**Product**
A screw cap with two tube ports for the GL45 solvent bottles that feed a liquid chromatograph.

**Who needs it and why**
- Laboratory staff run a pump line from an upright bottle. The second port admits air or takes a second line.
- They take the cap off to refill with the lines still in place. Today the lines wind up.

**Goals**
- Keep dust out and slow evaporation. The cap need not be spill-proof.
- Let the user point the lines in any direction.
- Lines twist no more than a quarter turn as the cap goes on or off.

**Must fit**
- GL45 neck to DIN 168-1. Cap thread: 45.3 mm major, 42.6 mm minor, 4 mm pitch, one start, right hand.
- Neck thread starts 2 mm below the glass rim; the bottle's shoulder is about 24 mm below it. Rim bore is 27 to 34 mm, depending on the maker.
- Tubing 3.175 ±0.05 mm, fluoropolymer. Tube and inlet filter together hang with about 0.15 N.

**Targets**
- At most 60 mm across and 36 mm high, as bottles stand close together under a shelf.
- At most 50 g.
- Withstands 2.9 N m of hand torque.
- With a line in each port, each drawing 2 ml/min, the bottle stays within 5 kPa of room pressure.
- A tube slides by hand at under 3 N and stays at its set depth.
- Off the bottle, the cap stays in one piece under 10 N along its axis, either way.

**Environment**
- 4 to 40 °C in use; steam at 121 °C for 20 minutes, assembled.
- Water, methanol, ethanol, acetonitrile. Surfaces that vapour or splashes reach must not contaminate the solvent.

**Business**
- 10,000 a year.
- Factory cost below €9, tooling spread over three years.

**Design reasoning**

**What the lines and the bottle ask for**

The neck thread starts 2 mm below the rim. With the rim 11.9 mm above the start of the cap's thread, closing takes (11.9 − 2) / 4 = about 2.5 turns. A one-piece cap would put all of that into the lines, against a limit of a quarter turn. So the part that holds the tubes must stand still while the threaded part turns.

The largest load is the clamp force. I assume friction of 0.2 at the thread (22 mm radius) and 0.1 at the PTFE thrust face (20 mm). Then 2.9 N m gives 2900 / (22 × 0.2 + 0.64 + 20 × 0.1) = about 410 N, where 0.64 is the pitch over 2π. The other loads are small: 10 N along the axis and the drag of a tube.

**A collar that turns round a still insert**

I split the cap into a threaded collar and an insert with both ports. The insert has a flange below the collar's shoulder, a neck through its opening and a head above. Tightening traps the flange between shoulder and glass rim. Loose, the insert turns endlessly, so the user aims the lines before tightening.

A plain disc under the shoulder would also swivel, but nothing would hold it when the cap is lifted off. A nut on top would hold it, at the cost of another thread and another piece. The head holds it without another thread.

Threaded tube fittings would grip the lines better. A common fitting nut stands some 10 mm above its port, which would bring a 32 mm cap to about 42 mm, over the 36 mm limit. They would also cost more than plain bores with a clip on each tube, though the clip isn't in the model yet.

**Which plastic meets the solvent**

The insert is PTFE, which resists all four solvents and steam. PFA could be moulded, but it needs a second, corrosion-resistant tool and dearer resin. At 10,000 a year I turn the insert from rod.

The collar sits outside the seal, so it can be polypropylene. In PTFE, its 13 cm³ would weigh about 28 g instead of 12 and take the cap from 42 to about 58 g, over the limit. Cost points the same way: a moulded PP collar carries thread and grip straight from the tool, while a turned one would need machine time on every piece.

**Sealing on rims that differ**

The bore varies from 27 to 34 mm, so no part of the cap enters it. The seal works on the rim's end face. Bare PTFE would creep and could not follow an uneven rim, so I use a bought O-ring, 34 × 1.5 mm, with a silicone core and an FEP cover.

It sits against the flange on a seat 35 mm across and 1.2 mm high, undercut by 25° so that the ring's own stretch keeps it there. It stands 0.3 mm proud. When the rim meets the insert's lower face, the squeeze stops at 0.3 / 1.5 = 20%.

**Shoulder and flange under 410 N**

The flange is 42 mm across, so it passes the 42.6 mm thread crests, and 2.5 mm thick. The shoulder is 2.4 mm thick. They meet on a ring from 38 to 41.4 mm diameter, at a mean radius of 19.85 mm.

- Shoulder, bending at the wall: 410 N over 142 mm of circumference, 2.8 mm out, gives 2.89 × 2.8 × 6 / 2.4² = 8.4 MPa. PP yields at about 30 MPa.
- Flange, bending at the neck: 410 N over 114 mm, 1.7 mm out, gives 3.60 × 1.7 × 6 / 2.5² = 5.9 MPa. PTFE yields at about 10 MPa and creeps below that. This is the tight spot in bending: a 1.8 mm flange would reach 11.3 MPa and yield, so I give up 0.7 mm of thread engagement for the thicker one.

**Keeping the insert in the collar**

The head is 38 mm across and the opening 36.8 mm, an overlap of 0.6 mm a side. The head is pressed through once, from below. Cold, the opening would have to stretch by 1.2 / 36.8 = 3.3%. At 90 °C the PP has already grown by about 1%, leaving 2.2%. A cone from 38 to 36.8 mm under the opening spreads it gradually.

A bought silicone O-ring, 35 × 1.5 mm, then goes into a groove under the head. With the cap loose, it rests on the collar's top, carries the insert and covers the running gap against dust. Tightening lifts it slightly clear, but the flange then closes the gap from below. The ring overlaps the opening by 0.85 mm a side. If it is lost, the head still holds.

The 36.3 mm neck runs with 0.5 mm of clearance, 0.25 to 0.75 mm at the tolerance limits. Loose, the insert has 0.45 mm of end play.

**Two bores that guide and breathe**

With a line in each port, air can enter only beside the tubes. The bores are 3.25 mm, +0.05/0, which leaves 0.025 to 0.175 mm on diameter. For a centred tube in an 11.6 mm bore, 12μLQ / (πdc³) gives 0.16 kPa at nominal size and 4.2 kPa at the tightest, at 2 ml/min. A tighter bore would break the 5 kPa limit.

The ports are 19.5 mm apart. Their outer edges lie 11.4 mm from the axis, inside the smallest bottle bore at 13.5 mm. A 0.5 mm lead-in helps the tube in from above. The inlet filter is fitted underneath afterwards, as it cannot pass the port.

**Grip and moulding**

The collar is 54 mm across at a smooth 6 mm band. Above it, 40 flutes about 0.85 mm deep take the hand torque. Outer faces taper by 0.6° towards the top, so the cavity lifts off. The thread core unscrews downwards, and teeth in 16 notches in the rim stop the collar turning with it. The mouth is relieved to 47.5 mm, which leads the neck in and keeps the band's wall at 3.25 mm.

**Order of assembly**

1. Push the rim seal onto its seat and stand the insert, head up, on a padded post inside the seal.
2. Warm the collar to 90 °C, press it over the head and let it cool.
3. Roll the retaining ring over the head into its groove.
4. Check that the insert swivels and stays captive.

**Check against the brief**

- **Size:** met; 54 mm across, 31.5 mm high loose and 32 mm clamped, so clips and pin may stand up to 4 mm above the head.
- **Mass:** met; about 42 g of 50, without clips and pin.
- **Neck fit:** met; the rim seats 19.9 mm above the mouth, so the skirt stays about 4 mm clear of the bottle's shoulder.
- **Any direction:** met with the cap loose; a tight cap clamps the insert.
- **Twist:** to be tested. Until the insert lands on the rim, only the lines hold it against the retaining ring's light friction, about 3 N mm without the lines' weight, which adds to it; whether they can has still to be worked out. At the end the collar can drag it through the 27° of the seal's squeeze, plus a little as the collar gives.
- **2.9 N m:** to be tested for creep; at 410 N the flange bends at 5.9 MPa and the shoulder at 8.4 MPa, both below yield, but the squeeze stop stays open (see below).
- **Air supply:** to be tested; 4.2 kPa by calculation at the tightest fit, but solvent condensed in so narrow a gap would add to it. How much must be calculated, and the bore widened if the total passes 5 kPa.
- **Tube force:** to be tested with the clip on; I estimate 0.5 N from the tube's curve alone.
- **Set depth:** missed for a straight tube, which sinks until its filter rests on the bottle's floor. A curved one should hold. Each tube needs a fluoropolymer clip resting on the head, gripping above 0.15 N, with clip and port together sliding under 3 N and the air gap left open; it adds cost. The clip's shape and grip have still to be worked out, so the model lacks both it and the pin for an unused port.
- **10 N along the axis:** met; flange one way (410 N above), ring and head the other, where at least 32 mm² of overlap bears 10 N at 0.3 MPa.
- **Dust and evaporation:** missed at an unused port, an open 3.25 mm hole; it needs a PTFE pin of the tube's diameter, held by the same clip, with air passing beside it. The rest is to be tested.
- **Solvents:** met with the cap tight; vapour and splashes then meet only PTFE, FEP and the clips' fluoropolymer.
- **Steam:** to be tested, and only with the cap loose or off the bottle. Tight, the hot PP shoulder would take a set.
- **4 to 40 °C:** met at the swivel; from 20 to 40 °C the neck grows about 0.1 mm more than the opening, and at least 0.25 mm is free.
- **Cost:** not costed, nor are the clips and the pin. Quotes must show the total, with tooling spread over 30,000 caps, below €9. The moulded collar, plain bores, stock rings and snap assembly serve it.

Two more weak spots remain. On a 34 mm bore, the rim overlaps the insert's lower face by only 0.5 mm a side, so the squeeze stop is narrow there. If it took all 410 N, its 54 mm² of undercut PTFE would bear 7.6 MPa and creep. A wider seat with a larger rim seal is needed before release. The snap fit must be proved on first samples, as a collar pressed on too cold would mark the PTFE.

design.py (build123d, millimetres) builds the pieces and their assembly, and ends with product, the parts list, where each made piece names the folder of its shop programs. Its other words: bodies: what moves as one, the first standing still; joins: how the copies of a body hold; joints: a tree, each at 0 in the pose drawn; order: each copy with the way it comes from, and how far; show: about six seconds of the product at work; yearly: how many are made in a year; spec: the ratings, loads, sizes and flows of such a product; tolerances: datums, sizes and fits that matter, by piece.

FILE: design.py
"""GL45 solvent bottle cap: a fluted PP collar round a swivelling PTFE insert with two tube ports."""

from math import radians, tan

from build123d import *


# Collar
COLLAR_H, DRAFT = 26, 0.6
BAND_D, BAND_H, BAND_R = 54, 6, 0.3
SHOULDER_D, SHOULDER_R = 52.5, 1.5
FLUTES, FLUTE_ROOT_D, FLUTE_R = 40, 50.8, 2.4
RIB_R, RIB_FOOT_R = 0.6, 0.3
THREAD_D, PITCH, THREAD_Z = 45.3, 4, 8  # GL45 cap thread to DIN 168-1, round, one start, right hand, drawn plain
MOUTH_D = 47.5  # leads the bottle's neck in and keeps the band's wall even
NOTCHES, NOTCH_D, NOTCH_W, NOTCH_H = 16, 51, 3, 1.5  # in the rim: they hold the collar while its core unscrews
NOTCH_DRAFT, NOTCH_R = 5, 0.6
SHOULDER_T, CEILING_R = 2.4, 1  # leaves a GL45 cap's depth of 23.6
OPENING_D, OPENING_R = 36.8, 0.2  # the insert's head snaps through from below, once, with the collar warmed to 90 C
LEAD_D, LEAD_H = 38, 1.6  # the cone that spreads the opening over the head
CEILING_Z = COLLAR_H - SHOULDER_T

# Retaining ring: it lies between the head and the collar's top, carries the insert and keeps dust out of the swivel
RING_BORE, CORD = 35, 1.5
GROOVE_D, GROOVE_W = RING_BORE + 0.5, 1.7  # the insert's groove stretches it by 1.4%
RING_D, RING_Z = GROOVE_D + CORD, COLLAR_H + CORD / 2  # as fitted, within 0.25 of flush with the head

# Rim seal: the bottle's rim squeezes it against the flange; its own stretch keeps it on an undercut seat
SEAL_BORE, SQUEEZE = 34, 0.2  # stock O-ring of the same cord; at this squeeze the rim stops on the seat's end face
SEAT_D, SEAT_H, UNDERCUT = 35, CORD * (1 - SQUEEZE), 25  # stretches it by 2%
SEAT_ROOT_D = SEAT_D - 2 * SEAT_H * tan(radians(UNDERCUT))
SEAL_D = SEAT_ROOT_D + CORD * tan(radians(45 + UNDERCUT / 2))

# Insert: its own heights count from its lower face
HEAD_D, HEAD_T, HEAD_R = 38, 4, 0.8
RUNNING_PLAY = 0.5  # in the opening
NECK_D = OPENING_D - RUNNING_PLAY
PORT_PITCH, PORT_LEAD = 19.5, 0.5  # for 1/8 inch tubing, fed from above; one port draws, the other admits air or takes a second line
PORT_D, PORT_OVER = 3.25, 0.05  # the upper half of 3.2 +0.1/0, right through: air passes beside a tube of 3.175 +-0.05
FLANGE_D, THRUST_Z = 42, 3.7  # passes the GL45 thread's 42.6 crests; the rim seats 3.7 below the ceiling
EDGE, ROOT_R = 0.3, 0.5
END_PLAY = 0.45  # between flange and shoulder while the cap is loose
RIM_Z = CEILING_Z - THRUST_Z
INSERT_Z = RIM_Z - END_PLAY
HEAD_Z = COLLAR_H + CORD - INSERT_Z
GROOVE_Z, TOP_Z = HEAD_Z - GROOVE_W, HEAD_Z + HEAD_T
PORTS = [(-PORT_PITCH / 2, 0), (PORT_PITCH / 2, 0)]

# In use
HEIGHT = INSERT_Z + TOP_Z
PLAIN_NECK = 2  # from the bottle's rim to its thread
RUN_DOWN = round((RIM_Z - THREAD_Z - PLAIN_NECK) / PITCH * 360)  # degrees from the thread's start to tight
SEATING = 35  # the last of these, in which the rim seal and the shoulder give
RUNNING, TIGHT = 50, 1500  # N mm
TUBE_DRAG = 0.5  # N, as the tube's curve presses it against the port's wall


def lean(height):
    return height * tan(radians(DRAFT))


def corner(sketch, diameter, z):
    return sketch.vertices().sort_by_distance((diameter / 2, z))[0]


def make_collar_room():
    """The inside of the collar: mouth, thread, thrust face and opening."""
    with BuildPart() as room:
        with BuildSketch(Plane.XZ) as profile:
            Polygon((0, 0), (MOUTH_D / 2, 0), (MOUTH_D / 2 - lean(BAND_H), BAND_H),
                    (THREAD_D / 2, THREAD_Z), (THREAD_D / 2, CEILING_Z), (LEAD_D / 2, CEILING_Z),
                    (OPENING_D / 2, CEILING_Z + LEAD_H), (OPENING_D / 2, COLLAR_H), (0, COLLAR_H), align=None)
            fillet(corner(profile, THREAD_D, CEILING_Z), CEILING_R)
        revolve()
    return room.part


def make_collar():
    with BuildPart() as collar:
        # Fluted grip
        with BuildSketch(Plane.XY.offset(BAND_H)) as grip:
            Circle(BAND_D / 2)
            with PolarLocations(FLUTE_ROOT_D / 2 + FLUTE_R, FLUTES, 180 / FLUTES):
                Circle(FLUTE_R, mode=Mode.SUBTRACT)
            fillet(grip.vertices(), RIB_R)
        extrude(amount=COLLAR_H - BAND_H, taper=DRAFT)
        # Rounded shoulder
        with BuildSketch(Plane.XZ):
            with Locations((SHOULDER_D / 2 - SHOULDER_R, COLLAR_H - SHOULDER_R)):
                Rectangle(2 * SHOULDER_R, 2 * SHOULDER_R, align=Align.MIN)
                Circle(SHOULDER_R, mode=Mode.SUBTRACT)
        revolve(mode=Mode.SUBTRACT)
        # Smooth band round the mouth
        with BuildSketch(Plane.XZ) as band:
            Polygon((0, 0), (BAND_D / 2, 0), (BAND_D / 2 - lean(BAND_H), BAND_H), (0, BAND_H), align=None)
            fillet(corner(band, BAND_D, BAND_H), BAND_R)
        revolve()
        ledge = collar.faces().filter_by(Plane.XY).sort_by(Axis.Z)[1]
        fillet(ledge.inner_wires()[0].edges(), RIB_FOOT_R)
        # Inside, with a rounded edge where the ring runs
        add(make_collar_room(), mode=Mode.SUBTRACT)
        top = collar.faces().filter_by(Plane.XY).sort_by(Axis.Z)[-1]
        fillet(top.inner_wires()[0].edges(), OPENING_R)
        # Notches in the rim
        with BuildSketch():
            with PolarLocations(NOTCH_D / 2, NOTCHES, 180 / NOTCHES):
                Rectangle(NOTCH_W, NOTCH_W, align=(Align.MAX, Align.CENTER))
        extrude(amount=NOTCH_H, taper=NOTCH_DRAFT, mode=Mode.SUBTRACT)
        fillet([edge for edge in collar.edges().filter_by(GeomType.LINE).filter_by_position(Axis.Z, NOTCH_R, NOTCH_H + NOTCH_R)
                if edge.is_interior], NOTCH_R)
    return collar.part


def make_insert():
    with BuildPart() as insert:
        # Seal seat, flange, neck and head
        with BuildSketch(Plane.XZ) as profile:
            Polygon((0, 0), (SEAT_D / 2, 0), (SEAT_ROOT_D / 2, SEAT_H), (FLANGE_D / 2, SEAT_H),
                    (FLANGE_D / 2, THRUST_Z), (NECK_D / 2, THRUST_Z), (NECK_D / 2, HEAD_Z),
                    (HEAD_D / 2, HEAD_Z), (HEAD_D / 2, TOP_Z), (0, TOP_Z), align=None)
            chamfer([corner(profile, FLANGE_D, z) for z in (SEAT_H, THRUST_Z)], EDGE)
            fillet([corner(profile, SEAT_ROOT_D, SEAT_H), corner(profile, NECK_D, THRUST_Z)], ROOT_R)
            fillet(corner(profile, HEAD_D, TOP_Z), HEAD_R)
            # Ring groove
            with Locations((GROOVE_D / 2, GROOVE_Z)):
                Rectangle(CORD, GROOVE_W, align=Align.MIN, mode=Mode.SUBTRACT)
        revolve()
        # Tube ports: a lead-in and a plain bore right through
        with Locations(Plane.XY.offset(TOP_Z)), Locations(*PORTS):
            CounterSinkHole(PORT_D / 2, PORT_D / 2 + PORT_LEAD, counter_sink_angle=90)
    return insert.part


def make_retaining_ring():
    with BuildPart() as ring:
        Torus(RING_D / 2, CORD / 2)
    return ring.part


def make_rim_seal():
    with BuildPart() as seal:
        Torus(SEAL_D / 2, CORD / 2)
    return seal.part


if __name__ == "__main__":
    assembly = Compound(children=[
        Location((0, 0, 0)) * make_collar(),  # Collar-1
        Location((0, 0, INSERT_Z)) * make_insert(),  # Insert-1
        Location((0, 0, RING_Z)) * make_retaining_ring(),  # Retaining ring-1
        Location((0, 0, INSERT_Z + SEAT_H - CORD / 2)) * make_rim_seal(),  # Rim seal-1
    ])

COLLAR_THREAD = {"male": False, "d": THREAD_D, "pitch": PITCH, "from": [0, 0, THREAD_Z], "to": [0, 0, CEILING_Z - CEILING_R]}
LAND_X, ON_NECK = (LEAD_D + FLANGE_D) / 4, [NECK_D / 2, 0, (THRUST_Z + GROOVE_Z) / 2]
BEARING_Z = (CEILING_Z + LEAD_H + COLLAR_H - OPENING_R) / 2
IN_OPENING = [OPENING_D / 2, 0, BEARING_Z]
ON_RIBS = {"grip": "Collar-1", "at": [SHOULDER_D / 2, 0, (BAND_H + COLLAR_H) / 2]}
ON_BOTTLE = {**ON_RIBS, "mate": "GL45 neck", "by": [["Collar-1", "Insert-1"], ["Rim seal-1", "Insert-1"], "friction of the thread on the glass neck"]}
IN_PORT = {"mate": "3.175 mm tube, PTFE", "at": [*PORTS[0], HEIGHT], "hold": "Insert-1", "by": ["friction of the curved tube in the straight port"]}

product = {
    "name": "GL45 HPLC bottle cap with two ports",
    "yearly": 10000,
    "pieces": {
        "Collar": {"folder": "collar", "material": "PP", "finish": "#0a56aa plastic", "threads": [COLLAR_THREAD]},
        "Insert": {"folder": "insert", "material": "PTFE", "finish": "white plastic"},
        "Retaining ring": {"bought": f"ORING {RING_BORE}x{CORD}", "material": "silicone", "finish": "clear"},  # translucent
        "Rim seal": {"bought": f"ORING {SEAL_BORE}x{CORD}", "material": "FEP-covered silicone", "finish": "#b5482f plastic"},
    },
    "bodies": {"collar": ["Collar-1"], "insert": ["Insert-1", "Retaining ring-1", "Rim seal-1"]},
    "joins": [["Collar-1", "Insert-1", "snap"]],  # captive between head and flange, and free to turn
    # The insert also floats along the axis by END_PLAY, and is clamped once the cap is tight on a bottle
    "joints": [{"name": "swivel", "type": "hinge", "on": "collar", "moves": "insert", "at": [0, 0, BEARING_Z], "axis": [0, 0, 1]}],
    "order": [
        {"put": ["Insert-1"]},
        {"put": ["Rim seal-1"], "from": [0, 0, -1], "travel": 5},
        {"put": ["Collar-1"], "from": [0, 0, 1], "travel": 35},  # warm, pressed over the head
        {"put": ["Retaining ring-1"], "from": [0, 0, 1], "travel": 10},  # stretched and rolled over the head
    ],
    "tolerances": {
        "Collar": {"datums": [[LAND_X, 0, CEILING_Z], IN_OPENING], "features": [{"at": IN_OPENING, "size": [-0.2, 0.2]}]},
        "Insert": {"general": "ISO 2768-mK", "datums": [[LAND_X, 0, SEAT_H], ON_NECK], "features": [
            *[{"at": at, "size": [-0.05, 0.05]} for at in (ON_NECK, [GROOVE_D / 2, 0, HEAD_Z - GROOVE_W / 2], [HEAD_D / 2, 0, HEAD_Z + HEAD_T / 2])],
            {"at": [FLANGE_D / 2, 0, (SEAT_H + THRUST_Z) / 2], "size": [-0.1, 0.1]},
            *[{"at": at, "place": 0.05} for at in ([0, 0, 0], [LAND_X, 0, THRUST_Z], [RING_D / 2, 0, HEAD_Z])],
            *[{"at": [*port, THRUST_Z], "d": PORT_D, "size": [0, PORT_OVER]} for port in PORTS],
        ]},
    },
    # On a bottle the insert stands still and the collar turns round it
    "show": [{"move": {"swivel": 360}, "seconds": 3.5}, {"move": {"swivel": 180}, "seconds": 2.5}],
    "spec": {
        "size": [BAND_D, BAND_D, HEIGHT],
        "grams": 42,
        "mates": [["Collar-1", "GL45 cap"]],
        "wetted": ["Insert-1", "Rim seal-1"],
        "meets": ["water", "ethanol", "methanol", "acetonitrile", "autoclave"],
        "range_c": [4, 121],  # autoclaved loose on the bottle or off it
        # The solvent runs inside the user's tube, which the port guides
        "flows": [{"of": medium, "bar": 0, "in": [*port, z_in], "out": [*port, z_out], "bore": PORT_D} for medium, port, z_in, z_out in [
            ("solvent", PORTS[0], INSERT_Z + 1, HEIGHT - 1), ("air", PORTS[1], HEIGHT - 1, INSERT_Z + 1)]],
        "loads": [{"on": "Insert-1", "newtons": 410, "way": [0, 0, 1], "at": [0, 0, INSERT_Z]},  # the rim's push at 2.9 N m, all round the flange
                  {"on": "Insert-1", "newtons": 10, "way": [0, 0, -1], "at": [0, 0, HEIGHT]}],  # a push on the head, borne by the ring
        "acts": [
            {"act": "swivel ports, cap off the bottle", "joint": "swivel", "from": 0, "to": 360, "grip": "Insert-1", "at": [HEAD_D / 2, 0, HEIGHT - HEAD_T / 2], "hold": "Collar-1",
             "by": [["Retaining ring-1", "Collar-1"]], "curve": [[0, 0], [2, 4], [5, 3], [360, 3]], "source": "worked"},
            {"act": "feed tube through port", **IN_PORT, "curve": [[0, 0], [TOP_Z, TUBE_DRAG], [200, TUBE_DRAG]], "source": "worked"},
            {"act": "lift", **ON_RIBS, "mate": "GL45 neck", "by": ["weight"], "curve": [[0, 0], [1, 0.4], [200, 0.4]], "source": "worked"},
            {"act": "screw cap close", **ON_BOTTLE, "from": 0, "to": RUN_DOWN, "curve": [[0, RUNNING], [RUN_DOWN - SEATING, RUNNING], [RUN_DOWN, TIGHT]], "source": "usual hand torque; angles worked"},
            {"act": "push tube to depth", **IN_PORT, "curve": [[0, 0], [0.5, TUBE_DRAG], [20, TUBE_DRAG]], "source": "worked"},
            {"act": "screw cap open", **ON_BOTTLE, "from": 0, "to": RUN_DOWN, "curve": [[0, TIGHT / 2], [SEATING, RUNNING], [RUN_DOWN, RUNNING]], "source": "usual hand torque; angles worked"},
            {"act": "pull tube from port", **IN_PORT, "curve": [[0, TUBE_DRAG], [200 - TOP_Z, TUBE_DRAG], [200, 0]], "source": "worked"},
        ],
    },
}
